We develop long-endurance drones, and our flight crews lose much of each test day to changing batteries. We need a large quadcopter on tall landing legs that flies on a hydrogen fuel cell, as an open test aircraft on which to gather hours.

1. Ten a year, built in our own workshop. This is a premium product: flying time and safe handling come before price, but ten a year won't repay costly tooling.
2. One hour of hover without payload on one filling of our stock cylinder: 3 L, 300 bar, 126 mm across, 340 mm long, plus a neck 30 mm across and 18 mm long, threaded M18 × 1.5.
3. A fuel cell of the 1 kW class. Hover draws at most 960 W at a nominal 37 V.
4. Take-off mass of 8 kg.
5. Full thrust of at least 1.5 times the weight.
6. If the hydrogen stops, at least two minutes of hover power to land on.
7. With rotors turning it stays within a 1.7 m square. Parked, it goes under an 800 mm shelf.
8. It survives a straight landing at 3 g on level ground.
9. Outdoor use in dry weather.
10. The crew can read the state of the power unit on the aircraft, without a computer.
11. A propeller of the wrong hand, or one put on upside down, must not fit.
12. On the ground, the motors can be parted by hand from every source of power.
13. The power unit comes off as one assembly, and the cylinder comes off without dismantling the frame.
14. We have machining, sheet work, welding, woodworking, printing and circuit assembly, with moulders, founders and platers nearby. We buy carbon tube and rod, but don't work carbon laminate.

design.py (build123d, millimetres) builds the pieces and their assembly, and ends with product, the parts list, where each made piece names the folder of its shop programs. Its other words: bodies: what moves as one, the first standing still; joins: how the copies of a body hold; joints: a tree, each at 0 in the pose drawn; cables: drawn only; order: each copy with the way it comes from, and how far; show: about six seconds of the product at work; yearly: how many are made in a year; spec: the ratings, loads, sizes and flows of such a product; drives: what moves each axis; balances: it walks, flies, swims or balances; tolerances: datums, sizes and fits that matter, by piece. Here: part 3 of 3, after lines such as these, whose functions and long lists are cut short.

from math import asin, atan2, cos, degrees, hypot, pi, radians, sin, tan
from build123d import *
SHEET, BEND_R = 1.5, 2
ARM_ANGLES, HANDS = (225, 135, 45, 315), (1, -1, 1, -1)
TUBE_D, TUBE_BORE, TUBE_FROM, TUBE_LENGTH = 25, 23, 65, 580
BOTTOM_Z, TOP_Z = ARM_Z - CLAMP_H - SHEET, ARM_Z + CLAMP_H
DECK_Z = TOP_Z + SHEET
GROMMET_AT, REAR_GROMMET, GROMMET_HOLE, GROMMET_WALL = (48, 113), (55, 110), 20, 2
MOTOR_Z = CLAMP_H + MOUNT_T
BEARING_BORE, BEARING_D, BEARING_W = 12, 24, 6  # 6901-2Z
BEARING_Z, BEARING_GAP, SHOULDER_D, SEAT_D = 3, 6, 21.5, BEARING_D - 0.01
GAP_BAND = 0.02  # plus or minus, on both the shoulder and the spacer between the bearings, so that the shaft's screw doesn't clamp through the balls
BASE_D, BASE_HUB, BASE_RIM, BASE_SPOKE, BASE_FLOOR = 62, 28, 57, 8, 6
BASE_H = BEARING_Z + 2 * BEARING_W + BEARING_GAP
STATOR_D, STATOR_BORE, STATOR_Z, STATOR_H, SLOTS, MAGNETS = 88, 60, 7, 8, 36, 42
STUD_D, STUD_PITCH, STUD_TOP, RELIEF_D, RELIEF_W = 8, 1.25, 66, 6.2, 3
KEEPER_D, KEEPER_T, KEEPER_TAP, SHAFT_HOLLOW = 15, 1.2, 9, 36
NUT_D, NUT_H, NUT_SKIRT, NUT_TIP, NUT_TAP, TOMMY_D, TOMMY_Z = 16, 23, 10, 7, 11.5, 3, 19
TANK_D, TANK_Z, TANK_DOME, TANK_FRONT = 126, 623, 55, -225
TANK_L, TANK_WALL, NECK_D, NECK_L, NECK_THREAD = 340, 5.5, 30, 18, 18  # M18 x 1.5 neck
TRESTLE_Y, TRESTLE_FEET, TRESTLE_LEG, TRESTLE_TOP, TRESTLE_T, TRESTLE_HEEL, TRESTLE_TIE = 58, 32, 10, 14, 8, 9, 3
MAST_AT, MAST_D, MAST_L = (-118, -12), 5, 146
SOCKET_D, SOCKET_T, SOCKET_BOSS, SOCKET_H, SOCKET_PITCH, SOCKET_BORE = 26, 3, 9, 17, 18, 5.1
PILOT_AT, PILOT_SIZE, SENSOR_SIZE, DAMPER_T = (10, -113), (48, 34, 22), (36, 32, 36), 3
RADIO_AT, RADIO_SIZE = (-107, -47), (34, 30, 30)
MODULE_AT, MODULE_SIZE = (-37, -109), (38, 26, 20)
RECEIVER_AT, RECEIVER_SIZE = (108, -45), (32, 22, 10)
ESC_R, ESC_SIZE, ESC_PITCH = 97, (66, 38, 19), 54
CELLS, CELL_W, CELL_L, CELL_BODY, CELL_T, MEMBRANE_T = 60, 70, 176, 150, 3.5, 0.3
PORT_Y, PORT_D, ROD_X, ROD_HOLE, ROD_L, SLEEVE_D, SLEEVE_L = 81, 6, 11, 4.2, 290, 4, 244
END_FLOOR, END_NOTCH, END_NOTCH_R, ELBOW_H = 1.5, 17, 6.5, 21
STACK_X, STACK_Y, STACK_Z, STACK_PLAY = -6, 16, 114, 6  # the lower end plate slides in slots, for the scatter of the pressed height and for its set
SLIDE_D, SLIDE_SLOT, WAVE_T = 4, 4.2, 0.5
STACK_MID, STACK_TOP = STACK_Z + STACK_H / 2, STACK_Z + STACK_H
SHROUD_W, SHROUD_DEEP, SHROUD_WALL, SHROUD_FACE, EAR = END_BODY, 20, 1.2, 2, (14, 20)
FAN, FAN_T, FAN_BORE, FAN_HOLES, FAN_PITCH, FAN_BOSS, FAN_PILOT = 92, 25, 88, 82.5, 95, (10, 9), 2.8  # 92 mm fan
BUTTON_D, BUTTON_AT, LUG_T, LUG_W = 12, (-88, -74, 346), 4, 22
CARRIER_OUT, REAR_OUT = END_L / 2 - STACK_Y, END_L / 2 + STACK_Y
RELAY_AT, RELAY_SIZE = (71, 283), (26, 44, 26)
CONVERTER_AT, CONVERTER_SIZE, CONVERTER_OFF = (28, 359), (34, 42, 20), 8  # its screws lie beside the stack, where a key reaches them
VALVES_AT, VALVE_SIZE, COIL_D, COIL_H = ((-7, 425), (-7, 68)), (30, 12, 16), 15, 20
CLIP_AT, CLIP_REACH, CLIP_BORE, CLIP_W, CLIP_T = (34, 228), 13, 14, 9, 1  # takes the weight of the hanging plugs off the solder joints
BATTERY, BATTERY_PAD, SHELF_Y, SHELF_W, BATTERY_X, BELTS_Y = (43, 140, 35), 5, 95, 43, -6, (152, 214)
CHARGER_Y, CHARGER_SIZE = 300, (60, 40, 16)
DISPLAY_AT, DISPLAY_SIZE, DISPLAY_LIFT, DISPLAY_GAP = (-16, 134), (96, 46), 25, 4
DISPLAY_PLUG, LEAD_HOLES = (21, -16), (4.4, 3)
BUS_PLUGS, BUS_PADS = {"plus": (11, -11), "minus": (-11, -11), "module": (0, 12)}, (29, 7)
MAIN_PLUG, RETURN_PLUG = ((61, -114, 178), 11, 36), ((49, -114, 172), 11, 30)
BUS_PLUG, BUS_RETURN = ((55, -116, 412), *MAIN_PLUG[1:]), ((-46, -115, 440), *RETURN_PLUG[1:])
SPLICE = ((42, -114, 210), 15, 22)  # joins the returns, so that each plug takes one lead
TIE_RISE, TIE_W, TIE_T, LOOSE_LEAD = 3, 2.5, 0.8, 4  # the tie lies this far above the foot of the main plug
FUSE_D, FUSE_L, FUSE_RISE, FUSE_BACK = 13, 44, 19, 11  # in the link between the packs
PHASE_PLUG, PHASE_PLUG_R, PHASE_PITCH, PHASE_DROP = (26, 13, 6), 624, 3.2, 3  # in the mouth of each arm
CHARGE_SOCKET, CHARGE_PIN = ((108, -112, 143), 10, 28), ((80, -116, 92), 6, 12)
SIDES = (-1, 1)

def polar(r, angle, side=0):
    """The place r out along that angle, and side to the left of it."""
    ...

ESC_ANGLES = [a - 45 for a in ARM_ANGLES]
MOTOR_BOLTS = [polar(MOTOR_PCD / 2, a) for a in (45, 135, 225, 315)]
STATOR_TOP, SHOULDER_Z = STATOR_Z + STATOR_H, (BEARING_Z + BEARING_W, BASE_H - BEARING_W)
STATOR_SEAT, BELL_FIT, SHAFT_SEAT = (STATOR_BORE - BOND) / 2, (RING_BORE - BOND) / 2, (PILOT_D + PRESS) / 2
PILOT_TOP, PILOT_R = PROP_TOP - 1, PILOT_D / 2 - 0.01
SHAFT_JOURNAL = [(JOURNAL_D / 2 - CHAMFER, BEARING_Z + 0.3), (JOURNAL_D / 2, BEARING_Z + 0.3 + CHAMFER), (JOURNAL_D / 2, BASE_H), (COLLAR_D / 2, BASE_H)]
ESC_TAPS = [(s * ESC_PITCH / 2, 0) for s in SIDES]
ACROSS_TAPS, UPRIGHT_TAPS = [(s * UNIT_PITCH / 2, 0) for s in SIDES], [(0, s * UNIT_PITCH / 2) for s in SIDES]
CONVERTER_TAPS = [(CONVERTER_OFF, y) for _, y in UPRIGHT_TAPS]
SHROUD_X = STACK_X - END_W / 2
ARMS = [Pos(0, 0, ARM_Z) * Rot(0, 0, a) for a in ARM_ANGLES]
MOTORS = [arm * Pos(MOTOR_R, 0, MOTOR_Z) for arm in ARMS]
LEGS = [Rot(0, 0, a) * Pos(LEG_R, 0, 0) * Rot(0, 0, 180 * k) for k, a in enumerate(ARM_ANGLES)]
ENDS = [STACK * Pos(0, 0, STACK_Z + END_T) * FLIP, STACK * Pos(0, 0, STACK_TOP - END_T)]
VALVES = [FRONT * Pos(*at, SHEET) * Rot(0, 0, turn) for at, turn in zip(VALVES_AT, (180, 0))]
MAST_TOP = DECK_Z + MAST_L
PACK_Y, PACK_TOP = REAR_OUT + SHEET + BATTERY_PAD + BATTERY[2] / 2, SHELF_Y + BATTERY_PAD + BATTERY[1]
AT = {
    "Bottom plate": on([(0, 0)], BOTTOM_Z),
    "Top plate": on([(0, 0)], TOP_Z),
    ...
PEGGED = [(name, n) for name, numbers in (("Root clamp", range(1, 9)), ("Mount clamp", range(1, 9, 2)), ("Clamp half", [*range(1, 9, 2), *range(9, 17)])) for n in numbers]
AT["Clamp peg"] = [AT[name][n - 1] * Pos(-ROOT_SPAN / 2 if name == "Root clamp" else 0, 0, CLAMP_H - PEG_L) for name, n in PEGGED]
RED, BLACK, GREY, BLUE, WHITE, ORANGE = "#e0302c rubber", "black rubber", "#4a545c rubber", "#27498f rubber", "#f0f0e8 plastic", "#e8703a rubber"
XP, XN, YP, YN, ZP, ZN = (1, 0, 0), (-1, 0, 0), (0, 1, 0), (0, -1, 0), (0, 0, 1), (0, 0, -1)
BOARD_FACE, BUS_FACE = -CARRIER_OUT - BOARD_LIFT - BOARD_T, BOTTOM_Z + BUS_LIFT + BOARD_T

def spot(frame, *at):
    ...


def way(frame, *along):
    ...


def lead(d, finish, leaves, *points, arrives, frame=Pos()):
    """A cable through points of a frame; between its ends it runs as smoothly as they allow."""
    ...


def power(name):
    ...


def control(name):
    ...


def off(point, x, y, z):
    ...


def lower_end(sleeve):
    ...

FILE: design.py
def phase_wire(arm, k):
    """From the outer end of a controller back over it, and through the tube to its plug."""
    y, out, plug_in = PHASE_PITCH * k, ESC_R + ESC_SIZE[0] / 2, PHASE_PLUG_R - PHASE_PLUG[0] / 2
    at_controller = [(*polar(r, -45, side), z) for r, side, z in ((out, y, -10), (out + 9.5, y, -0.5), (out, y, 9), (out - 20, y, 9), (62, y, 9), (44, 2 + y, 8))]
    in_tube = [(31 - y, -12 + 0.4 * y, 5), (46, y, 1), (TUBE_FROM, y, 0), (TUBE_FROM + 30, y, 0), (plug_in - 30, y, -PHASE_DROP), (plug_in, y, -PHASE_DROP)]
    return lead(2.5, BLACK, (*polar(1, -45), 0), *at_controller, *in_tube, arrives=XP, frame=arm)

def motor_tail(arm, k):
    """From the plug round the tube's mouth, and up into the stator."""
    y, end = PHASE_PITCH * k, TUBE_FROM + TUBE_LENGTH
    return lead(2.5, BLACK, XP, (PHASE_PLUG_R + PHASE_PLUG[0] / 2, y, -PHASE_DROP), (end, y, -PHASE_DROP), (end + 8, y, 5.5), (end + 2.5, y, 14), (end - 2.5, y, 18), (end - 5, y, MOTOR_Z + STATOR_Z - 2), arrives=ZP, frame=arm)


def controller_feed(angle, side):
    x, y, inner = BUS_PADS[0], side * BUS_PADS[1], ESC_R - ESC_SIZE[0] / 2
    return lead(3.5, RED if side > 0 else BLACK, ZP, (x, y, BUS_FACE), (x + 12, y, BUS_FACE + 12), (inner, y, BOTTOM_Z + SHEET + 13), arrives=(1, 0, -0.2), frame=Rot(0, 0, angle))


def controller_signal(angle, k):
    """Throttle lead: up through the middle of the top plate, and under the trestle to the back of the flight controller."""
    x = PILOT_AT[0] - 9 + 6 * k
    return lead(2, ORANGE, (*polar(-1, angle), 0), (*polar(ESC_R - ESC_SIZE[0] / 2, angle), 478), (*polar(44, angle), 484), (*polar(16, angle), 494), (*polar(7, angle), 508),
                (x - 10, -26, 522), (x - 10, -TRESTLE_Y, 519), (x, PILOT_AT[1] + PILOT_SIZE[1] / 2, 518), arrives=YN)


def up_to_bus(side, pad):
    """A main lead from its grommet to the distribution board, round the driver's way to the hanger screw."""
    return [(side * GROMMET_AT[0], -GROMMET_AT[1], BOTTOM_Z + 1), (side * 43, -113, 484), (side * 26, -106, 494), (side * 19, -88, 496), (side * 17, -36, 497), (*pad, BUS_FACE)]


BARRELS = [spot(t, 18, 0, 3.6) for t in AT["Ring terminal"]]
BARREL_WAY = way(AT["Ring terminal"][0], 1, 0, 0)
SPLICE_TOP, SPLICE_FOOT = SPLICE[0], lower_end(SPLICE)
CHARGER_MID = REAR_OUT + SHEET + CHARGER_SIZE[2] / 2 - 2
ELBOWS = [spot(e, -18, 0, ELBOW_H) for e in AT["Gas elbow"]]
BARB = VALVE_SIZE[0] / 2 + 8
VALVE_PORTS = [[spot(v, s * BARB, 0, VALVE_SIZE[2] / 2 + 3) for s in SIDES] for v in VALVES]
COIL_LEADS = [spot(v, 0, VALVE_SIZE[1] / 2 + COIL_H - 3, VALVE_SIZE[2] + 0.5) for v in VALVES]
REGULATOR = AT["Regulator"][0]
RELAY_Y, CONVERTER_FOOT = -CARRIER_OUT - SHEET - RELAY_SIZE[2] / 2, CONVERTER_AT[1] - CONVERTER_SIZE[1] / 2
RELAY_TOP, RELAY_FOOT = (RELAY_AT[1] + s * RELAY_SIZE[1] / 2 for s in (1, -1))
IN_CLIP = spot(AT["Lead clip"][0], CLIP_REACH, 0, CLIP_BORE / 2 + CLIP_T)
IN_TIE = spot(AT["Cable tie"][0], (MAIN_PLUG[1] + LOOSE_LEAD) / 2, 0, 0)
FAN_X, PILOT_BACK = SHROUD_X - SHROUD_DEEP - FAN_T / 2, PILOT_AT[1] + PILOT_SIZE[1] / 2

# Rails
#   stack      60 cells of 92 cm2, 56 V open, 38 V in hover, 36 V at its rated 32 A; through the stack relay (80 A), the shunt and an ideal diode to the bus; 8 AWG
#   battery    two 5-cell packs in series, 42 V full, 62 A for peaks, 80 A fuse between them; through the anti-spark main plug and an ideal diode to the bus; 8 AWG
#   charge     from the stack, or on the ground from the loose socket (36 to 56 V), each through a blocking diode, then a 2 A fuse on the power board; the socket is dead, the pin is the return
#   bus        35 to 56 V, 25 A in hover, 62 A at full thrust; power board, bus plug, distribution board, 8 AWG; all returns meet in the splice
#   12 V       converter, 5 A, fused on the power board; feeds the control board, which has a slow 3 A fuse for the fans, a slow 2 A fuse for the rest, and makes its own 5 V
#   5 V        power module, 3 A, from the distribution board; feeds flight controller, antenna, radio and receiver
# Loads
#   rotors 1-4            17 A each at most; 60 A speed controllers, set to freewheel, as the diodes take no current back (14 AWG feeds, three 16 AWG phases through each tube, throttle lead)
#   charger               50 W, two-core lead; refills and balances each pack at 1 A through its balance lead, and stops by its thermistor
#   fans 1-3              0.6 A each; control board, two-core leads
#   supply, purge valve   0.15 A each, shut without power; control board, two-core leads
#   stack relay           0.15 A coil; control board, two-core lead
#   sensors               transducer, thermistor, shunt, stack and battery voltage, start button: inputs of the control board
#   display               I2C from the control board;  flight controller: serial link from the control board, which warns of a low or missing battery
#   stop                  the radio cuts all four throttles; the bus plug parts all four drives from stack and battery;
#                         the start button latches, and its own contact feeds relay coil and supply valve, so letting it out stops the stack whatever the firmware does
# Plugs on the control board, each of a kind that fits no other header there
#   JST VH 2: 12 V;  Molex KK 2: fans;  JST XH 2: purge valve, 3: supply valve, 4: sense;  PH 2: relay, 3: start button, 4: display;  ZH 2: thermistor, 3: transducer, 4: serial link
CABLES = [
    *[wire(arm, k) for wire in (phase_wire, motor_tail) for arm in ARMS for k in (-1, 0, 1)],
    *[controller_feed(a, s) for a in ESC_ANGLES for s in SIDES],
    *[controller_signal(a, k) for k, a in enumerate(ESC_ANGLES)],
    # stack plus, by way of the relay
    lead(6, RED, BARREL_WAY, BARRELS[1], (63, -48, 373), (65, -82, 360), (65, RELAY_Y, 335), (65, RELAY_Y, RELAY_TOP), arrives=ZN),
    lead(6, RED, ZN, (77, RELAY_Y, RELAY_FOOT), (72, -103, 240), (56, -122, 252), (42, -122, 292), power("stack"), arrives=(-0.3, 1, 0.2)),
    # battery plus and minus, by way of their plugs; the fused link between the packs
    lead(6, RED, (0.3, -1, -0.2), power("battery"), (40, -109, 280), off(IN_CLIP, 3.7, 0, 16), off(IN_CLIP, 3.7, 0, -8), MAIN_PLUG[0], arrives=ZN),
    lead(6, RED, ZN, lower_end(MAIN_PLUG), (59, -106, 98), (52, -80, 54), (50, STACK_Y, 52), (58, REAR_OUT + 6, 100), (66, PACK_Y, 200), (66, PACK_Y, 245), (47, PACK_Y, 268), (28, PACK_Y, PACK_TOP), arrives=ZN),
    lead(7, BLACK, ZN, lower_end(RETURN_PLUG), (44, -112, 96), (16, -92, 46), (-10, STACK_Y - 10, 48), (-58, REAR_OUT, 82), (-78, PACK_Y, 190), (-82, PACK_Y, 243), (-61, PACK_Y, 268), (-40, PACK_Y, PACK_TOP), arrives=ZN),
    *[lead(6, colour, ZP, (BATTERY_X + s * 39, PACK_Y + FUSE_BACK, PACK_TOP), (BATTERY_X + s * FUSE_L / 2, PACK_Y + FUSE_BACK, PACK_TOP + FUSE_RISE), arrives=(-s, 0, 0)) for s, colour in zip(SIDES, (RED, BLACK))],
    # bus plus and return, each with a plug under the frame; the returns meet in the splice
    lead(7, RED, (0.2, -1, 0), power("bus"), (4, -113, 330), (32, -116, 336), (51, -116, 353), lower_end(BUS_PLUG), arrives=ZP),
    lead(7, RED, ZP, BUS_PLUG[0], *up_to_bus(1, BUS_PLUGS["plus"]), arrives=ZN),
    lead(7, BLACK, ZN, off(SPLICE_FOOT, 3.2, 0, 0), RETURN_PLUG[0], arrives=ZN),
    lead(7, BLACK, ZP, off(SPLICE_TOP, 1, 3, 0), off(IN_CLIP, -3.2, 0, 8), (24, -126, 268), (-6, -126, 312), (-38, -120, 380), lower_end(BUS_RETURN), arrives=ZP),
    lead(7, BLACK, ZP, BUS_RETURN[0], *up_to_bus(-1, BUS_PLUGS["minus"]), arrives=ZN),
    lead(6, BLACK, BARREL_WAY, BARRELS[0], (58, -44, 138), (52, -80, 144), (41, -106, 162), off(SPLICE_FOOT, -3.6, 1, 0), arrives=ZP),
    lead(5, BLACK, (0, -1, -0.2), power("ground"), (-36, -112, 272), (-4, -119, 254), (26, -121, 238), off(SPLICE_TOP, -2.5, -3, 0), arrives=ZN),
    # the charger: its feed, a balance and thermistor lead to each pack, and the loose leads for a ground supply
    lead(3, BLACK, YN, power("charger"), (-34, -106, 306), (10, -108, 308), (44, -100, 322), (52, -70, 320), (46, 0, 306), (52, REAR_OUT - 22, CHARGER_Y), (46, REAR_OUT + 4, CHARGER_Y), (BATTERY_X + CHARGER_SIZE[0] / 2, CHARGER_MID, CHARGER_Y), arrives=XN),
    *[lead(4, WHITE, ZP, (BATTERY_X + s * BATTERY[0] / 2, PACK_Y - 8, PACK_TOP), (BATTERY_X + s * 15, CHARGER_MID, CHARGER_Y - CHARGER_SIZE[1] / 2), arrives=ZP) for s in SIDES],
    lead(LOOSE_LEAD, RED, (0.3, -1, -0.3), power("inlet"), (33, -99, 274), (46, -103, 257), (59, -111, 234), (65, -114, 200), off(IN_TIE, 0, 0, 22), IN_TIE, off(IN_TIE, 1, 0, -14), (77, -113, 108), (93, -112, 98), lower_end(CHARGE_SOCKET), arrives=ZP),
    lead(LOOSE_LEAD, RED, ZN, off(SPLICE_FOOT, -1, -4.8, 0), (46, -123, 168), (56, -124, 138), (73, -114, 107), CHARGE_PIN[0], arrives=(0.2, 0, -1)),
    lead(1.5, BLACK, YN, (70.5, -113.5, 105.5), (75, -117.5, 107.5), (79.5, -113.5, 109.5), (75, -109.5, 107.5), (70.5, -113.4, 105.5), arrives=YN),  # a binding where the two loose leads part
    # hydrogen: regulator, supply valve, stack, purge valve
    lead(6, WHITE, ZN, spot(REGULATOR, 0, 30, 62), (8, 184, 560), (36, 140, 538), (51, 107, 506), (REAR_GROMMET[0] + 2, REAR_GROMMET[1] - 1, BOTTOM_Z + 2), (62, 101, 440), (68, 60, 428), (72, -50, 430), (79, -92, 424), (76, -104, 400), (56, -106, 388), (38, -100, 406), VALVE_PORTS[0][0], arrives=XN),
    lead(6, WHITE, XN, VALVE_PORTS[0][1], (-52, -91, 425), (-71, -72, 421), (-64, -36, 413), (-30, -20, 406), ELBOWS[1], arrives=YN),
    lead(6, WHITE, YN, ELBOWS[0], (-10, 0, 104), (-62, -66, 103), (-57, -86, 104), (-40, -94, 105), (-7, -86.5, 108), (20, -88, 107.5), (40, -90, 89), VALVE_PORTS[1][1], arrives=XN),  # over the purge valve's coil, so that no loop hangs toward the floor
    lead(4, GREY, XN, VALVE_PORTS[1][0], (-50, -89, 72), (-68, -76, 82), (-82, -54, 98), (-90, -38, 110), arrives=(-0.5, 1, 0.7)),  # purged gas goes into the fans' draught, away from the boards
    # 12 V converter, and what the control board switches
    lead(3, RED, YN, power("converter"), (-22, -105, 344), (-4, -100, 358), (CONVERTER_AT[0] - CONVERTER_SIZE[0] / 2, -90, 362), arrives=XP),
    lead(3, RED, ZN, (38, -92, CONVERTER_FOOT), (38, -98, 312), (28, -113, 300), (18, -108, 276), control("12 V"), arrives=(-0.2, 1, -0.3)),
    lead(2.5, RED, YN, COIL_LEADS[0], (-9, -108, 386), (-10, -120, 330), (-3, -110, 280), control("supply valve"), arrives=(0, 1, -0.3)),
    lead(2.5, BLACK, (0, -0.6, 1), COIL_LEADS[1], (-9, -98, 101), (-12, -92, 114), (-14, -91, 135), (-16, -98, 157), (-17, -103, 166), control("purge valve"), arrives=(0, 1, 0.2)),
    lead(2.5, BLACK, ZN, (64, RELAY_Y - 6, RELAY_FOOT), (52, -104, 246), (32, -103, 244), control("relay"), arrives=(-0.2, 1, 0)),
    lead(3, BLUE, ZP, spot(AT["Fan plug"][0], 0, 20, 5), (-78, -70, 196), (-68, -96, 220), (-53, -101, 227), control("fan 1"), arrives=(0.2, 1, 0)),
    lead(3, BLUE, YN, (FAN_X, STACK_Y - FAN / 2, STACK_MID - 36), (-76, -72, 222), (-68, -96, 233), (-53, -101, 238), control("fan 2"), arrives=(0.2, 1, 0)),
    lead(3, BLACK, YN, (FAN_X, STACK_Y - FAN / 2, STACK_MID + FAN_PITCH - 36), (-76, -72, 300), (-66, -98, 266), (-52, -102, 253), control("fan 3"), arrives=(0.2, 1, -0.2)),
    # sensors, start button and display
    lead(4, GREY, YN, power("sense"), (-47, -106, 294), (-50, -112, 258), (-35, -113, 240), (-15, -111, 247), (-19, -103, 260), control("sense"), arrives=(-0.2, 1, 0)),
    lead(2, ORANGE, XP, off(BUTTON_AT, 12, 0, 0), (-67, -80, 340), (-60, -94, 310), (-58, -102, 240), (-50, -101, 215), control("start"), arrives=(0.2, 1, -0.2)),
    lead(3, BLACK, XP, spot(REGULATOR, 48, 0, 20), (62, 151, 604), (48, 138, 556), (41, 109, 510), (REAR_GROMMET[0] - 3, REAR_GROMMET[1] + 2, BOTTOM_Z + 2), (54, 105, 436), (56, 66, 404), (60, -20, 330), (50, -78, 224), (38, -102, 207), control("pressure"), arrives=(-0.3, 1, 0)),
    lead(2, BLUE, XP, spot(AT["Thermistor"][0], 0, 0, 0), (46, -16, 248), (48, -72, 200), (34, -100, 191), control("thermistor"), arrives=(-0.3, 1, 0)),
    lead(3, WHITE, ZP, (DISPLAY_AT[0] + DISPLAY_PLUG[0], -CARRIER_OUT - DISPLAY_LIFT + 2, DISPLAY_AT[1] + 20), (5, -108, 170), (5, -104, 183), (5, -95, 180), control("display"), arrives=(0, 0.6, -1)),
    # avionics
    lead(2.5, RED, YN, control("link"), (-56, -106, 206), (-52, -110, 290), (-22, -112, 356), (-40, -106, 396), (-96, -100, 446), (-120, -88, 476), (-116, -86, 508), (-84, -84, 522), (-30, -80, 524), (-10, -84, 520), (-8, PILOT_BACK, 518), arrives=YN),
    lead(3, RED, ZP, (*BUS_PLUGS["module"], BUS_FACE), (-5, 6, 502), (-14, -20, 516), (-17, -TRESTLE_Y, 514), (-25, -80, 515), (MODULE_AT[0] + 12, MODULE_AT[1] + MODULE_SIZE[1] / 2, 515), arrives=YN),
    lead(2.5, BLACK, ZP, (*MODULE_AT, DECK_Z + MODULE_SIZE[2]), (-29, MODULE_AT[1], 537), (PILOT_AT[0] - PILOT_SIZE[0] / 2, MODULE_AT[1], 538), arrives=XP),
    lead(3, BLACK, ZN, (MAST_AT[0] + 20, MAST_AT[1], MAST_TOP), (-103, -12, 632), (-111, -12, 606), (-111, -12, 560), (-104, -12, 530), (-70, -14, 518), (-16, -34, 528), (2, -TRESTLE_Y, 528), (20, -78, 525), (24, PILOT_BACK, 522), arrives=YN),
    lead(2.5, BLACK, XP, (RADIO_AT[0] + RADIO_SIZE[0] / 2, -56, 524), (-50, -62, 536), (-6, -80, 540), (0, PILOT_BACK - 2, 538), arrives=YN),
    lead(2.5, BLACK, XN, (RADIO_AT[0] - RADIO_SIZE[0] / 2 - 20, RADIO_AT[1], DECK_Z + 14), (-156, -46, 536), (-140, -40, 557), (-122, -38, 550), (-116, -38, DECK_Z + RADIO_SIZE[2]), arrives=ZN),  # the radio's aerial
    lead(2, ORANGE, YN, (RECEIVER_AT[0] + 10, RECEIVER_AT[1] - RECEIVER_SIZE[1] / 2, 471), (116, -68, 484), (100, -58, 497), (66, -24, 499), (30, -12, 499), (14, -9, 503), (16, -22, 514), (17, -TRESTLE_Y, 513), (27, -80, 514), (29, PILOT_BACK, 516), arrives=YN),
    *[lead(2, WHITE, XP, (RECEIVER_AT[0] + RECEIVER_SIZE[0] / 2, RECEIVER_AT[1] + y, 471), (137, RECEIVER_AT[1] + y, 469), (143, RECEIVER_AT[1] + y, 452), (x, RECEIVER_AT[1] + y, 388), arrives=(x - 143, 0, -64)) for x, y in ((128, -4), (180, 4))],  # whisker aerials
]


# ---------------------------------------------------------------- the product

def named(name, *numbers):
    """Copies by their numbers; all of them if none are given."""
    return [f"{name}-{n}" for n in numbers or range(1, len(AT[name]) + 1)]


def share(name, k, of=4):
    """The numbers of the copies that belong to the k-th of several like units."""
    n = len(AT[name]) // of
    return range(k * n + 1, k * n + n + 1)


def put(name, *numbers, travel=12, come=None, sign=1):
    """Steps that bring copies in, along their own z unless told otherwise; those that come the same way share a step."""
    steps = {}
    for copy in named(name, *numbers):
        place = AT[name][int(copy.rpartition("-")[2]) - 1]
        steps.setdefault(tuple(come or way(place, 0, 0, sign)), []).append(copy)
    return [{"put": some, "from": list(along), "travel": travel} for along, some in steps.items()]


def together(names, come, travel=20):
    return [{"put": names, "from": list(come), "travel": travel}]


def group(name, steps, come, travel=40):
    return [{"group": name, "steps": steps}, {"put": ["@" + name], "from": list(come), "travel": travel}]


def clamp_steps(name, *numbers, come=None, sign=1):
    """Clamp halves, those with a peg after it is pressed in."""
    steps = []
    for n in numbers:
        if (name, n) in PEGGED:
            steps += group(f"{name} {n}", put(name, n) + put("Clamp peg", PEGGED.index((name, n)) + 1), come or way(AT[name][n - 1], 0, 0, sign), 20)
        else:
            steps += put(name, n, travel=20, come=come, sign=sign)
    return steps


def end_steps(n):
    """An end plate with its elbow and terminal block."""
    bolts = share("Block screw", n - 1, 2)
    return (put("End plate", n) + put("Gas elbow", n) + group(f"block {n}", put("Terminal block", n) + put("Terminal insert", n), XP)
            + put("Block nut", *bolts, come=way(ENDS[n - 1], 0, 0, 1), travel=15) + put("Block screw", *bolts, travel=15))


def stack_steps():
    """The sleeved rods stand in the lower end plate first, and guide every layer down."""
    down = lambda name, n: put(name, n, travel=round(STACK_MID + ROD_L / 2 - AT[name][n - 1].position.Z) + 5)
    springs = lambda k: [step for name in ("Rod spring", "Spring guide", "Rod nut") for step in put(name, *share(name, k, 2), travel=22)]
    cells = [step for n in range(1, CELLS + 1) for step in down("Bipolar plate", n) + down("Membrane", n)]
    rods = [step for n in range(1, 5) for step in group(f"rod {n}", put("Tie rod", n) + put("Rod sleeve", n, travel=ROD_L), ZP)]
    return (end_steps(1) + rods + springs(0) + down("Insulator", 1) + down("Collector", 1) + put("Port seal", 1, 2, come=ZP)
            + cells + down("Last plate", 1) + down("Collector", 2) + down("Insulator", 2) + put("Port seal", 3, 4) + group("upper end", end_steps(2), ZP) + springs(1)
            + put("Ring terminal") + put("Terminal washer") + put("Terminal screw") + put("Thermistor", travel=30)
            + put("Shroud") + put("Shroud screw, thread lock") + put("Slide washer", 5, 6) + put("Slide screw, thread lock", 5, 6) + put("Fan") + put("Fan screw", travel=35)
            + together(["Start button-1", "Start button cap-1"], XN) + put("Button nut") + put("Fan plug"))


def power_unit_steps():
    valves = [step for k in (1, 2) for step in together([f"Valve body-{k}", f"Valve coil-{k}"], YN)]
    front = (put("Front carrier") + put("Hanger nut", 1, 3) + put("Board standoff", sign=-1) + put("Display standoff", sign=-1, travel=28) + valves + put("Stack relay") + put("Converter")
             + put("Unit screw, thread lock", *range(1, 9)))
    rear = put("Rear carrier") + put("Hanger nut", 2, 4) + put("Charger") + put("Unit screw, thread lock", 9, 10)
    return (stack_steps() + group("front", front, YN) + group("rear", rear, YP) + put("Carrier screw, thread lock") + put("Slide washer", 1, 2, 3, 4) + put("Slide screw, thread lock", 1, 2, 3, 4)
            + put("Power board") + put("Control board") + put("Board screw, thread lock", *range(5, 13)) + put("Display board", sign=-1) + put("Display spacer")
            + together(["Display module-1", "Display bezel-1", "Display glass-1"], YN) + put("Lead clip") + put("Display screw, thread lock", travel=15))


def frame_steps():
    floor = (put("Bottom plate") + put("Bus standoff", sign=-1) + put("Grommet") + put("Speed controller") + put("Controller screw, thread lock") + put("Distribution board")
             + put("Board screw, thread lock", 1, 2, 3, 4) + put("Receiver"))
    deck = put("Top plate") + put("Deck grommet") + put("Mast nut") + put("Tray post") + put("Post screw, thread lock", 1, 2, 3, 4) + put("Trestle") + put("Trestle screw", 1, 2, 3, 4)
    return (floor + clamp_steps("Root clamp", 1, 2, 3, 4, come=ZP) + put("Arm tube", come=ZP, travel=20)
            + clamp_steps("Root clamp", 5, 6, 7, 8) + group("deck", deck, ZP) + put("Root bolt", travel=52) + put("Root nut"))


def leg_steps(k):
    inward = [-v for v in way(LEGS[k], 0, 1, 0)]
    outward = way(LEGS[k], 0, 1, 0)
    nuts = [2 * k + 1, 2 * k + 2, 9 + k, 13 + 2 * k, 14 + 2 * k]
    return (clamp_steps("Clamp half", 9 + 2 * k, 10 + 2 * k) + put("Leg strip", 2 * k + 1, come=outward) + put("Leg bolt", *share("Leg bolt", k), travel=52)
            + put("Spacer bolt", k + 1, travel=32) + put("Foot bolt", *share("Foot bolt", k), travel=16) + put("Leg spacer", k + 1, come=inward, travel=30) + put("Foot", k + 1, come=inward, travel=14)
            + put("Leg strip", 2 * k + 2, come=inward, travel=14) + put("Leg nut", *nuts))


def drive_steps(k):
    n, (low, high) = k + 1, share("Bearing outer ring", k)
    bearing = lambda b, come: together([f"Bearing outer ring-{b}", f"Bearing inner ring-{b}"], come)
    rotor = put("Motor bell", n) + put("Motor shaft", n, sign=-1, travel=45) + put("Drive pin", *share("Drive pin", k)) + put("Motor rotor", n, sign=-1)
    plate = put("Motor plate", n) + clamp_steps("Mount clamp", *share("Mount clamp", k), sign=-1) + put("Mount screw, thread lock", *share("Mount screw, thread lock", k))
    motor = (put("Motor base", n) + put("Motor stator", n, travel=20) + bearing(low, ZN) + put("Bearing spacer", n, travel=15) + bearing(high, ZP) + group(f"bell {n}", rotor, ZP)
             + put("Shaft washer", n) + put("Shaft screw, thread lock", n) + group(f"mount {n}", plate, ZN) + put("Motor screw, thread lock", *share("Motor screw, thread lock", k), travel=30))
    return (group(f"motor {n}", motor, ZP) + clamp_steps("Clamp half", 1 + 2 * k, 2 + 2 * k)
            + put("Mount bolt, thread lock", *share("Mount bolt, thread lock", k), travel=47) + put("Phase plug", n, come=way(ARMS[k], 1, 0, 0), travel=40))


def propeller_of(k):
    return "Propeller CCW" if HANDS[k] > 0 else "Propeller CW", k // 2 + 1


def propeller_steps(k):
    n = k + 1
    return (group(f"propeller {n}", put(*propeller_of(k)) + put("Hub bush", n, sign=-1, travel=22), ZP) + put("Prop washer", n, travel=15) + put("Prop spring", n, travel=15)
            + group(f"nut {n}", put("Spinner nut", n) + put("Locking pellet", n), ZP, 15))


def outfit_steps():
    mast = put("Mast socket", 1) + put("Mast", travel=20) + put("Mast socket", 2, come=ZP, travel=20) + put("Satellite antenna") + put("Mast screw, nylon patch", 3, 4)
    tray = put("Tray") + put("Saddle") + put("Saddle screw") + put("Saddle pad", come=ZP)
    wound = lambda name: [{"put": [copy], "in_place": "wound"} for copy in named(name)]
    return (put("Damping pad") + put("Flight controller") + put("Telemetry radio") + put("Power module") + group("mast", mast, ZP) + put("Mast screw, nylon patch", 1, 2)
            + group("tray", tray, ZP) + put("Post screw, thread lock", 5, 6, 7, 8) + put("Trestle screw", 5, 6) + put("Battery pad") + put("Shelf pad") + put("Battery", 1) + put("Battery", 2) + wound("Battery strap")
            + [step for name in ("Return splice", "Main plug", "Return plug", "Bus return plug", "Charge socket", "Charge pin") for step in put(name, come=YN)] + put("Battery fuse", come=YP) + wound("Cable tie")
            + [step for k in range(4) for step in propeller_steps(k)]
            + group("gas store", put("Hydrogen cylinder") + put("Neck spool", travel=22) + put("Regulator", travel=20), ZP) + wound("Cylinder strap"))


def rotor_copies(k):
    whole = ("Motor rotor", "Motor bell", "Motor shaft", "Bearing inner ring", "Bearing spacer", "Shaft washer", "Shaft screw, thread lock", "Drive pin", "Hub bush", "Prop washer", "Prop spring", "Spinner nut", "Locking pellet")
    return [c for name in whole for c in named(name, *share(name, k))] + named(*propeller_of(k))


def paired(name, other, how):
    """Each copy of a piece joined to the copy of the other that it belongs to."""
    return [[c, f"{other}-{i * len(AT[other]) // len(AT[name]) + 1}", how] for i, c in enumerate(named(name))]


def made(material, finish, **more):
    return {"material": material, "finish": finish, **more}


def bought(what, finish=None, material=None, grams=None, **more):
    return {key: value for key, value in {"bought": what, "finish": finish, "material": material, "grams": grams, **more}.items() if value is not None}


def thread(d, pitch, start, end, male=False):
    return {"male": male, "d": d, "pitch": pitch, "from": list(start), "to": list(end)}


def m3_taps(places, deep=8):
    return [thread(3, 0.5, (x, y, 0), (x, y, deep)) for x, y in places]


AL, ANODISED, CARBON, BRIGHT, DARK_STEEL = "aluminium 6061-T6", "#222628 anodised aluminium", "#2e3436 plastic", "aluminium", "#2c2e30 zinc steel"
STAINLESS, GRAPHITE = "stainless steel", "#3c3e42 plastic"
MOTOR_UNIT = "frameless brushless outrunner motor 8808, 100 rpm/V, 44 V 600 W: stator and rotor as a set"
LCD_UNIT, VALVE_UNIT, BUTTON_UNIT = "character display module 1602, 5 V, yellow-green", "hydrogen solenoid valve 12 V 1.8 W, normally closed", "latching push button 12 mm, 24 V 1 A"
PIECES = {
    "Bottom plate": made(AL, ANODISED),
    "Top plate": made(AL, ANODISED),
    "Root clamp": made(AL, ANODISED),
    "Clamp half": made(AL, ANODISED),
    "Mount clamp": made(AL, ANODISED),
    "Leg strip": made(AL, BRIGHT),
    "Leg spacer": made(AL, BRIGHT),
    "Foot": made("acetal (POM)", "#dcdcb8 plastic"),
    "Motor plate": made(AL, ANODISED),
    "Motor base": made(AL, ANODISED, threads=[thread(4, 0.7, (x, y, 0), (x, y, BASE_FLOOR)) for x, y in MOTOR_BOLTS]),
    "Motor bell": made(AL, ANODISED),
    "Motor shaft": made("stainless steel 303", STAINLESS, threads=[thread(STUD_D, STUD_PITCH, (0, 0, PILOT_TOP + RELIEF_W), (0, 0, STUD_TOP), True), thread(5, 0.8, (0, 0, SHAFT_JOURNAL[0][1]), (0, 0, SHAFT_JOURNAL[0][1] + KEEPER_TAP))]),
    "Bearing spacer": made(AL, BRIGHT),
    "Propeller CCW": made("maple", "maple"),
    "Propeller CW": made("maple", "maple"),
    "Hub bush": made(AL, BRIGHT),
    "Prop washer": made(AL, ANODISED),
    # Right-hand on all four rotors: two dowels carry the propeller's torque, and the nylon pellet locks the nut on the stud whether it is tight or not
    "Spinner nut": made(AL, "dark grey anodised aluminium", threads=[thread(STUD_D, STUD_PITCH, (0, 0, 0), (0, 0, NUT_TAP))]),
    "Tray": made(AL, BRIGHT),
    "Tray post": made(AL, BRIGHT),
    "Trestle": made("PA12", "black plastic"),
    "Saddle": made("PA12", "#e4e4de plastic"),
    "Neck spool": made("PA12", "#e4e4de plastic"),
    "Saddle pad": made("rubber EPDM", "grey rubber"),
    "Mast socket": made(AL, BRIGHT),
    "Damping pad": made("foam", "light grey foam"),
    "End plate": made(AL, BRIGHT),
    "Insulator": made("PET", "#e8e4d0 plastic"),
    "Collector": made("copper", "gold"),
    "Terminal block": made("PA12", "black plastic"),
    "Shroud": made("PA12", "black plastic"),
    "Front carrier": made("aluminium 5052-H32", BRIGHT),
    "Rear carrier": made("aluminium 5052-H32", BRIGHT),
    "Battery pad": made("foam", "black foam"),
    "Shelf pad": made("foam", "black foam"),
    **{name: made("FR4", "green") for name in ("Power board", "Control board", "Display board", "Distribution board")},
    "Arm tube": bought("carbon fibre tube 25 x 23 x 580, cut and cross-drilled", CARBON, "carbon fibre", 68),
    "Mast": bought("carbon fibre rod 5 x 146", CARBON, "carbon fibre", 4.5),
    "Motor stator": bought(MOTOR_UNIT, "copper", "steel", 125),
    "Motor rotor": bought(MOTOR_UNIT, "#202426 paint", "steel", 80),
    **{name: bought("ball bearing 6901-2Z, 12 x 24 x 6, shielded and greased", "steel", "bearing steel 100Cr6") for name in ("Bearing outer ring", "Bearing inner ring")},
    "Speed controller": bought("brushless speed controller 60 A, 6 to 14 cells, sensorless", ANODISED, "aluminium", 74, threads=m3_taps(ESC_TAPS)),
    "Flight controller": bought("flight controller 5 V 2 W with IMU and barometer", "#e2e6ea paint", "aluminium", 70),
    "Satellite antenna": bought("GPS antenna with compass, 5 V", "white plastic", "ABS", 35, threads=m3_taps([(0, s * SOCKET_PITCH / 2) for s in SIDES], 7)),
    "Telemetry radio": bought("telemetry radio 5 V 1 W", "#d4d8dc plastic", "ABS", 30),
    "Receiver": bought("radio control receiver 2.4 GHz, 5 V", "black plastic", "ABS", 12),
    "Power module": bought("power module 60 V to 5 V 3 A", "#c8d0dc paint", "aluminium", 28),
    # 62 g of hydrogen, of whose energy the stack turns half into the 1030 Wh named
    "Hydrogen cylinder": bought("hydrogen cylinder 3 L, 300 bar, type 3, 1030 Wh", "#d6dcdc paint", "carbon fibre", 1360, threads=[thread(NECK_THREAD, 1.5, (0, 0, TANK_L + NECK_L), (0, 0, TANK_L))]),
    "Regulator": bought("hydrogen regulator 300 to 0.6 bar with hand valve, pressure sensor, fill port and burst disc", BRIGHT, "aluminium", 270, threads=[thread(NECK_THREAD, 1.5, (0, 0, 0), (0, 0, -16), True)]),
    "Cylinder strap": bought("hook-and-loop cinch strap 16 x 500", "#c8ccd4 fabric", "fabric", 6),
    "Battery strap": bought("hook-and-loop cinch strap 16 x 400", "black fabric", "fabric", 5),
    "Battery": bought("lithium polymer battery 18.5 V 3.25 Ah 25 C, with protection, and a balance lead with thermistor", "#23272e plastic", "lithium polymer", 405),
    "Charger": bought("balance charger for two 5-cell lithium packs, 36 to 60 V in, isolated outputs of 21 V 1 A, thermistor inputs", ANODISED, "aluminium", 50, threads=m3_taps(ACROSS_TAPS)),
    # Plates and membranes come as a set from a maker of stack parts. The plates are of foil, as in other stacks that fly; a carbon coat keeps their contacts from oxidising
    "Bipolar plate": bought("bipolar plate for open-cathode fuel cells, 92 cm2, coated titanium foil 0.05 in a PPS frame", GRAPHITE, "titanium grade 2", 11.3),
    "Last plate": bought("cathode plate for open-cathode fuel cells, 92 cm2, coated titanium foil 0.05 in a PPS frame", GRAPHITE, "titanium grade 2", 11.7),
    "Membrane": bought("membrane electrode assembly 92 cm2, 0.3 thick, with diffusion layers, frame and silicone bead", "#d8d4c4 plastic", "PET", 4.3),
    "Rod sleeve": bought("PTFE heat-shrink sleeving, 4 x 3 when shrunk", "white plastic", "PTFE", 3),
    "Gas elbow": bought("long swivel push-in elbow M5 for hose 6 x 4, with sealing ring", "#d8d8d8 plastic", "PBT-GF30", 7, threads=[thread(5, 0.8, (0, 0, 0), (0, 0, -5), True)]),
    "Ring terminal": bought("ring terminal M4, 10 mm2", "tin", "copper", 3),
    "Fan": bought("axial fan 92 x 25, 12 V 7 W, 70 m3/h at 40 Pa", "black plastic", "PBT-GF30", 95),
    "Fan plug": bought("in-line fan plug, 2 poles", "white plastic", "PA6", 4),
    "Start button": bought(BUTTON_UNIT, "white plastic", "PA6", 5, threads=[thread(BUTTON_D, 0.75, (0, 0, 0), (0, 0, -12), True)]),
    "Start button cap": bought(BUTTON_UNIT, "#2fb583 plastic", "PA6", 1),
    "Button nut": bought("panel nut M12 x 0.75", "nickel", "brass", 1, threads=[thread(BUTTON_D, 0.75, (0, 0, 0), (0, 0, 2))]),
    "Valve body": bought(VALVE_UNIT, "stainless steel", "stainless steel 316", 24, threads=m3_taps(ACROSS_TAPS)),
    "Valve coil": bought(VALVE_UNIT, "#e4e86a plastic", "copper", 14),
    "Stack relay": bought("power relay 60 V 80 A, coil 12 V", "#26292c plastic", "PBT-GF30", 60, threads=m3_taps(UPRIGHT_TAPS)),
    "Converter": bought("DC-DC converter 60 V to 12 V 5 A", "#3a4240 paint", "aluminium", 50, threads=m3_taps(CONVERTER_TAPS)),
    "Display module": bought(LCD_UNIT, "#1f9e5c plastic", "FR4", 12),
    "Display bezel": bought(LCD_UNIT, "black paint", "steel", 8),
    "Display glass": bought(LCD_UNIT, "#7fa010 plastic", "glass", 14),
    "Display spacer": bought("nylon spacer 4.5 x 2.7 x 4", "white plastic", "PA6", 0.1),
    "Thermistor": bought("NTC thermistor probe 10k, 1.5 x 24", "black plastic", "epoxy", 0.25),
    "Main plug": bought("anti-spark plug AS150, 150 A, mated", "#e0302c plastic", "PA6", 14),
    "Return plug": bought("bullet plug AS150, 150 A, mated", "#7ea0e0 plastic", "PA6", 12),
    "Bus return plug": bought("bullet plug AS150, 150 A, mated", "white plastic", "PA6", 12),
    "Return splice": bought("parallel crimp splice 35 mm2 in a heat-shrink sleeve", "black rubber", "copper", 12),
    "Battery fuse": bought("in-line fuse 80 A 58 V, sleeved, with a bullet plug at each end", "black plastic", "PA6", 14),
    "Phase plug": bought("keyed motor plug MR30, 3 poles, 30 A, mated", "yellow plastic", "PA6", 3),
    "Charge socket": bought("bullet socket 6 mm in its sleeve", "#e0302c plastic", "PA6", 6),
    "Charge pin": bought("bullet plug 6 mm", "gold", "brass", 3),
    "Grommet": bought("rubber grommet 20 x 16", "black rubber", "rubber", 1),
    "Deck grommet": bought("rubber grommet 44 x 40", "black rubber", "rubber", 2),
    "Cable tie": bought("cable tie 2.5 x 100", "black plastic", "PA6", 0.2),
    "Lead clip": bought("nylon P-clip 14 mm", "black plastic", "PA6", 1),
    "Port seal": bought("ORING 6x2.2", material="rubber FKM"),
    "Shaft washer": bought("large washer ISO 7093 M5", "stainless steel", "stainless steel 304", 1.4),
    "Prop spring": bought("disc springs 15 x 8.2 x 0.8, two in series, 2.4 free, 980 N at 1.8", STAINLESS, "stainless spring steel 301", 1.6),
    "Locking pellet": bought("nylon locking pellet 3 x 4.5", "black plastic", "PA6", 0.03),
    "Drive pin": bought("ISO2338 3x16", STAINLESS),
    "Clamp peg": bought("ISO2338 3x8", STAINLESS),
    "Tie rod": bought("ROD M3x290", STAINLESS),
    "Rod spring": bought("disc springs 12 x 4.2 x 0.6, seven nested pairs in series, 11.2 free, 1114 N at 9.1", STAINLESS, "stainless spring steel 301", 6.6),
    "Spring guide": bought("flanged bush 3.1 x 4 x 12", STAINLESS, "stainless steel 303", 0.85),
    "Slide screw, thread lock": bought("shoulder screw M3 x 5, shoulder 4 x 2", STAINLESS, "stainless steel 303", 1, threads=[thread(3, 0.5, (0, 0, -SHEET - WAVE_T), (0, 0, -7), True)]),
    "Slide washer": bought("crinkle spring washer BS 4463 M4, 8 x 4.3 x 0.28, 0.8 free", STAINLESS, "stainless spring steel 301"),
    "Terminal washer": bought("DIN137 M4", STAINLESS),
    "Terminal insert": bought("INSERT M4x6"),
    "Block screw": bought("ISO7380 M3x12", STAINLESS),
    "Bus standoff": bought("STANDOFF M3x8"),
    "Board standoff": bought("STANDOFF M3x10"),
    "Display standoff": bought("STANDOFF M2.5x25"),
    "Hanger nut": bought("CLINCH M4"),
    "Mast nut": bought("CLINCH M3"),
    **{name: bought("ISO10511 M3") for name in ("Root nut", "Leg nut", "Rod nut", "Block nut")},
    **{name: bought("ISO4762 M3x50", DARK_STEEL) for name in ("Root bolt", "Leg bolt")},
    "Mount bolt, thread lock": bought("ISO4762 M3x25", DARK_STEEL),
    "Spacer bolt": bought("ISO4762 M3x25", DARK_STEEL),
    "Foot bolt": bought("ISO7380 M3x14", STAINLESS),
    "Display screw, thread lock": bought("ISO4762 M2.5x12", STAINLESS),
    "Shaft screw, thread lock": bought("ISO7380 M5x8", STAINLESS),
    "Hanger screw, thread lock": bought("ISO7380 M4x6", STAINLESS),
    **{name: bought("ISO7380 M4x8", STAINLESS) for name in ("Motor screw, thread lock", "Terminal screw")},
    **{name: bought("ISO7380 M3x8", STAINLESS) for name in ("Mount screw, thread lock", "Controller screw, thread lock", "Board screw, thread lock", "Mast screw, nylon patch", "Post screw, thread lock", "Shroud screw, thread lock", "Carrier screw, thread lock", "Unit screw, thread lock")},
    **{name: bought("TAPPING 2.9x9.5", STAINLESS) for name in ("Saddle screw", "Trestle screw")},
    "Fan screw": bought("TAPPING 3.5x32", STAINLESS),
}

TOP_RPM = 3200
ROTOR_NAMES = [f"rotor {k + 1}" for k in range(4)]


def spin(turns, *more):
    """All rotors, each its own way; more: further turns for each."""
    return {name: hand * 360 * (turns + extra) for name, hand, extra in zip(ROTOR_NAMES, HANDS, more or (0, 0, 0, 0))}


def two_faces(r, low, high, *seats):
    """The width between the two bearings' faces, at that radius, is held from the lower one, which is the last datum."""
    return {"general": "ISO 2768-mK", "datums": [*seats, [r, 0, low]], "features": [{"at": [r, 0, high], "place": GAP_BAND}]}


product = {
    "name": "Hydrogen fuel cell quadcopter drone",
    "yearly": 10,
    "pieces": {name: piece if "bought" in piece else {"folder": name.lower().replace(" ", "_"), **piece} for name, piece in PIECES.items()},
    "bodies": {"frame": ["Bottom plate-1"], **{name: rotor_copies(k) for k, name in enumerate(ROTOR_NAMES)}},

    "joins": [
        *[[half, f"Arm tube-{n % 4 + 1}", "clamp"] for n, half in enumerate(named("Root clamp"))],
        *[[f"Clamp half-{n + 1}", f"Arm tube-{n % 8 // 2 + 1}", "clamp"] for n in range(len(AT["Clamp half"]))],
        *paired("Mount clamp", "Arm tube", "clamp"), *paired("Mast nut", "Top plate", "press"), *paired("Bus standoff", "Bottom plate", "press"),
        *paired("Board standoff", "Front carrier", "press"), *paired("Display standoff", "Front carrier", "press"),
        *[[nut, "Rear carrier-1" if k % 2 else "Front carrier-1", "press"] for k, nut in enumerate(named("Hanger nut"))],
        *paired("Bearing outer ring", "Motor base", "press"),
        *paired("Motor bell", "Motor shaft", "press"), *paired("Drive pin", "Motor bell", "press"),
        *[[peg, f"{name}-{n}", "press"] for peg, (name, n) in zip(named("Clamp peg"), PEGGED)],
        *paired("Locking pellet", "Spinner nut", "press"), *paired("Terminal insert", "Terminal block", "press"),
        *[[bush, *named(*propeller_of(k)), "glue"] for k, bush in enumerate(named("Hub bush"))],
        *paired("Motor stator", "Motor base", "glue"), *paired("Motor rotor", "Motor bell", "glue"),
        *paired("Mast socket", "Mast", "glue"), *paired("Saddle pad", "Saddle", "glue"),
        *[[unit, "Top plate-1", "glue"] for unit in ("Damping pad-1", "Telemetry radio-1", "Power module-1")],
        ["Flight controller-1", "Damping pad-1", "glue"], ["Receiver-1", "Bottom plate-1", "glue"], *[[pad, "Rear carrier-1", "glue"] for pad in ("Battery pad-1", "Shelf pad-1")],
        ["Thermistor-1", f"Bipolar plate-{CELLS // 2 + 1}", "glue"], ["Fan plug-1", "Fan-1", "glue"],
        ["Display module-1", "Display board-1", "solder"],
        *paired("Rod sleeve", "Tie rod", "press"),
        *paired("Cylinder strap", "Hydrogen cylinder", "tie"), *paired("Cylinder strap", "Saddle", "tie"),
        *[[strap, held, "tie"] for strap in named("Battery strap") for held in (*named("Battery"), "Rear carrier-1")],
        ["Cable tie-1", "Main plug-1", "tie"],
    ],
    "joints": [{"name": name, "type": "hinge", "on": "frame", "moves": name, "at": list(spot(motor, 0, 0, BASE_H / 2)), "axis": [0, 0, 1]} for name, motor in zip(ROTOR_NAMES, MOTORS)],
    "drives": [{"joint": name, "by": [f"Motor stator-{k + 1}", f"Motor rotor-{k + 1}"], "rated": 1.0, "peak": 1.6, "speed": 6 * TOP_RPM, "brake": False} for k, name in enumerate(ROTOR_NAMES)],
    "balances": True,
    "tolerances": {
        "Motor base": two_faces((SHOULDER_D + SEAT_D) / 4, *SHOULDER_Z, [(SEAT_D + BASE_HUB) / 4, 0, 0], [STATOR_SEAT, 0, STATOR_Z + STATOR_H / 2]),
        "Bearing spacer": two_faces((BEARING_BORE + KEEPER_D) / 4, 0, BEARING_GAP),
    },
    "cables": CABLES,
    "order": frame_steps() + group("power unit", power_unit_steps(), ZN) + put("Hanger screw, thread lock", travel=100) + [step for k in range(4) for step in leg_steps(k) + drive_steps(k)] + outfit_steps(),
    "show": [
        {"move": spin(1), "seconds": 1.5},
        {"move": spin(5), "seconds": 1.5, "steady": True},
        {"move": spin(9, 2, 0, 2, 0), "seconds": 1.5, "steady": True},
        {"move": spin(15, 2, 0, 2, 0), "seconds": 1.5, "steady": True},
    ],
    "spec": {"grams": 8000, "size": [None, None, TANK_Z + TANK_D / 2], "volts": 37, "watts": 960, "run_hours": 1, "use": "outdoor"},
}
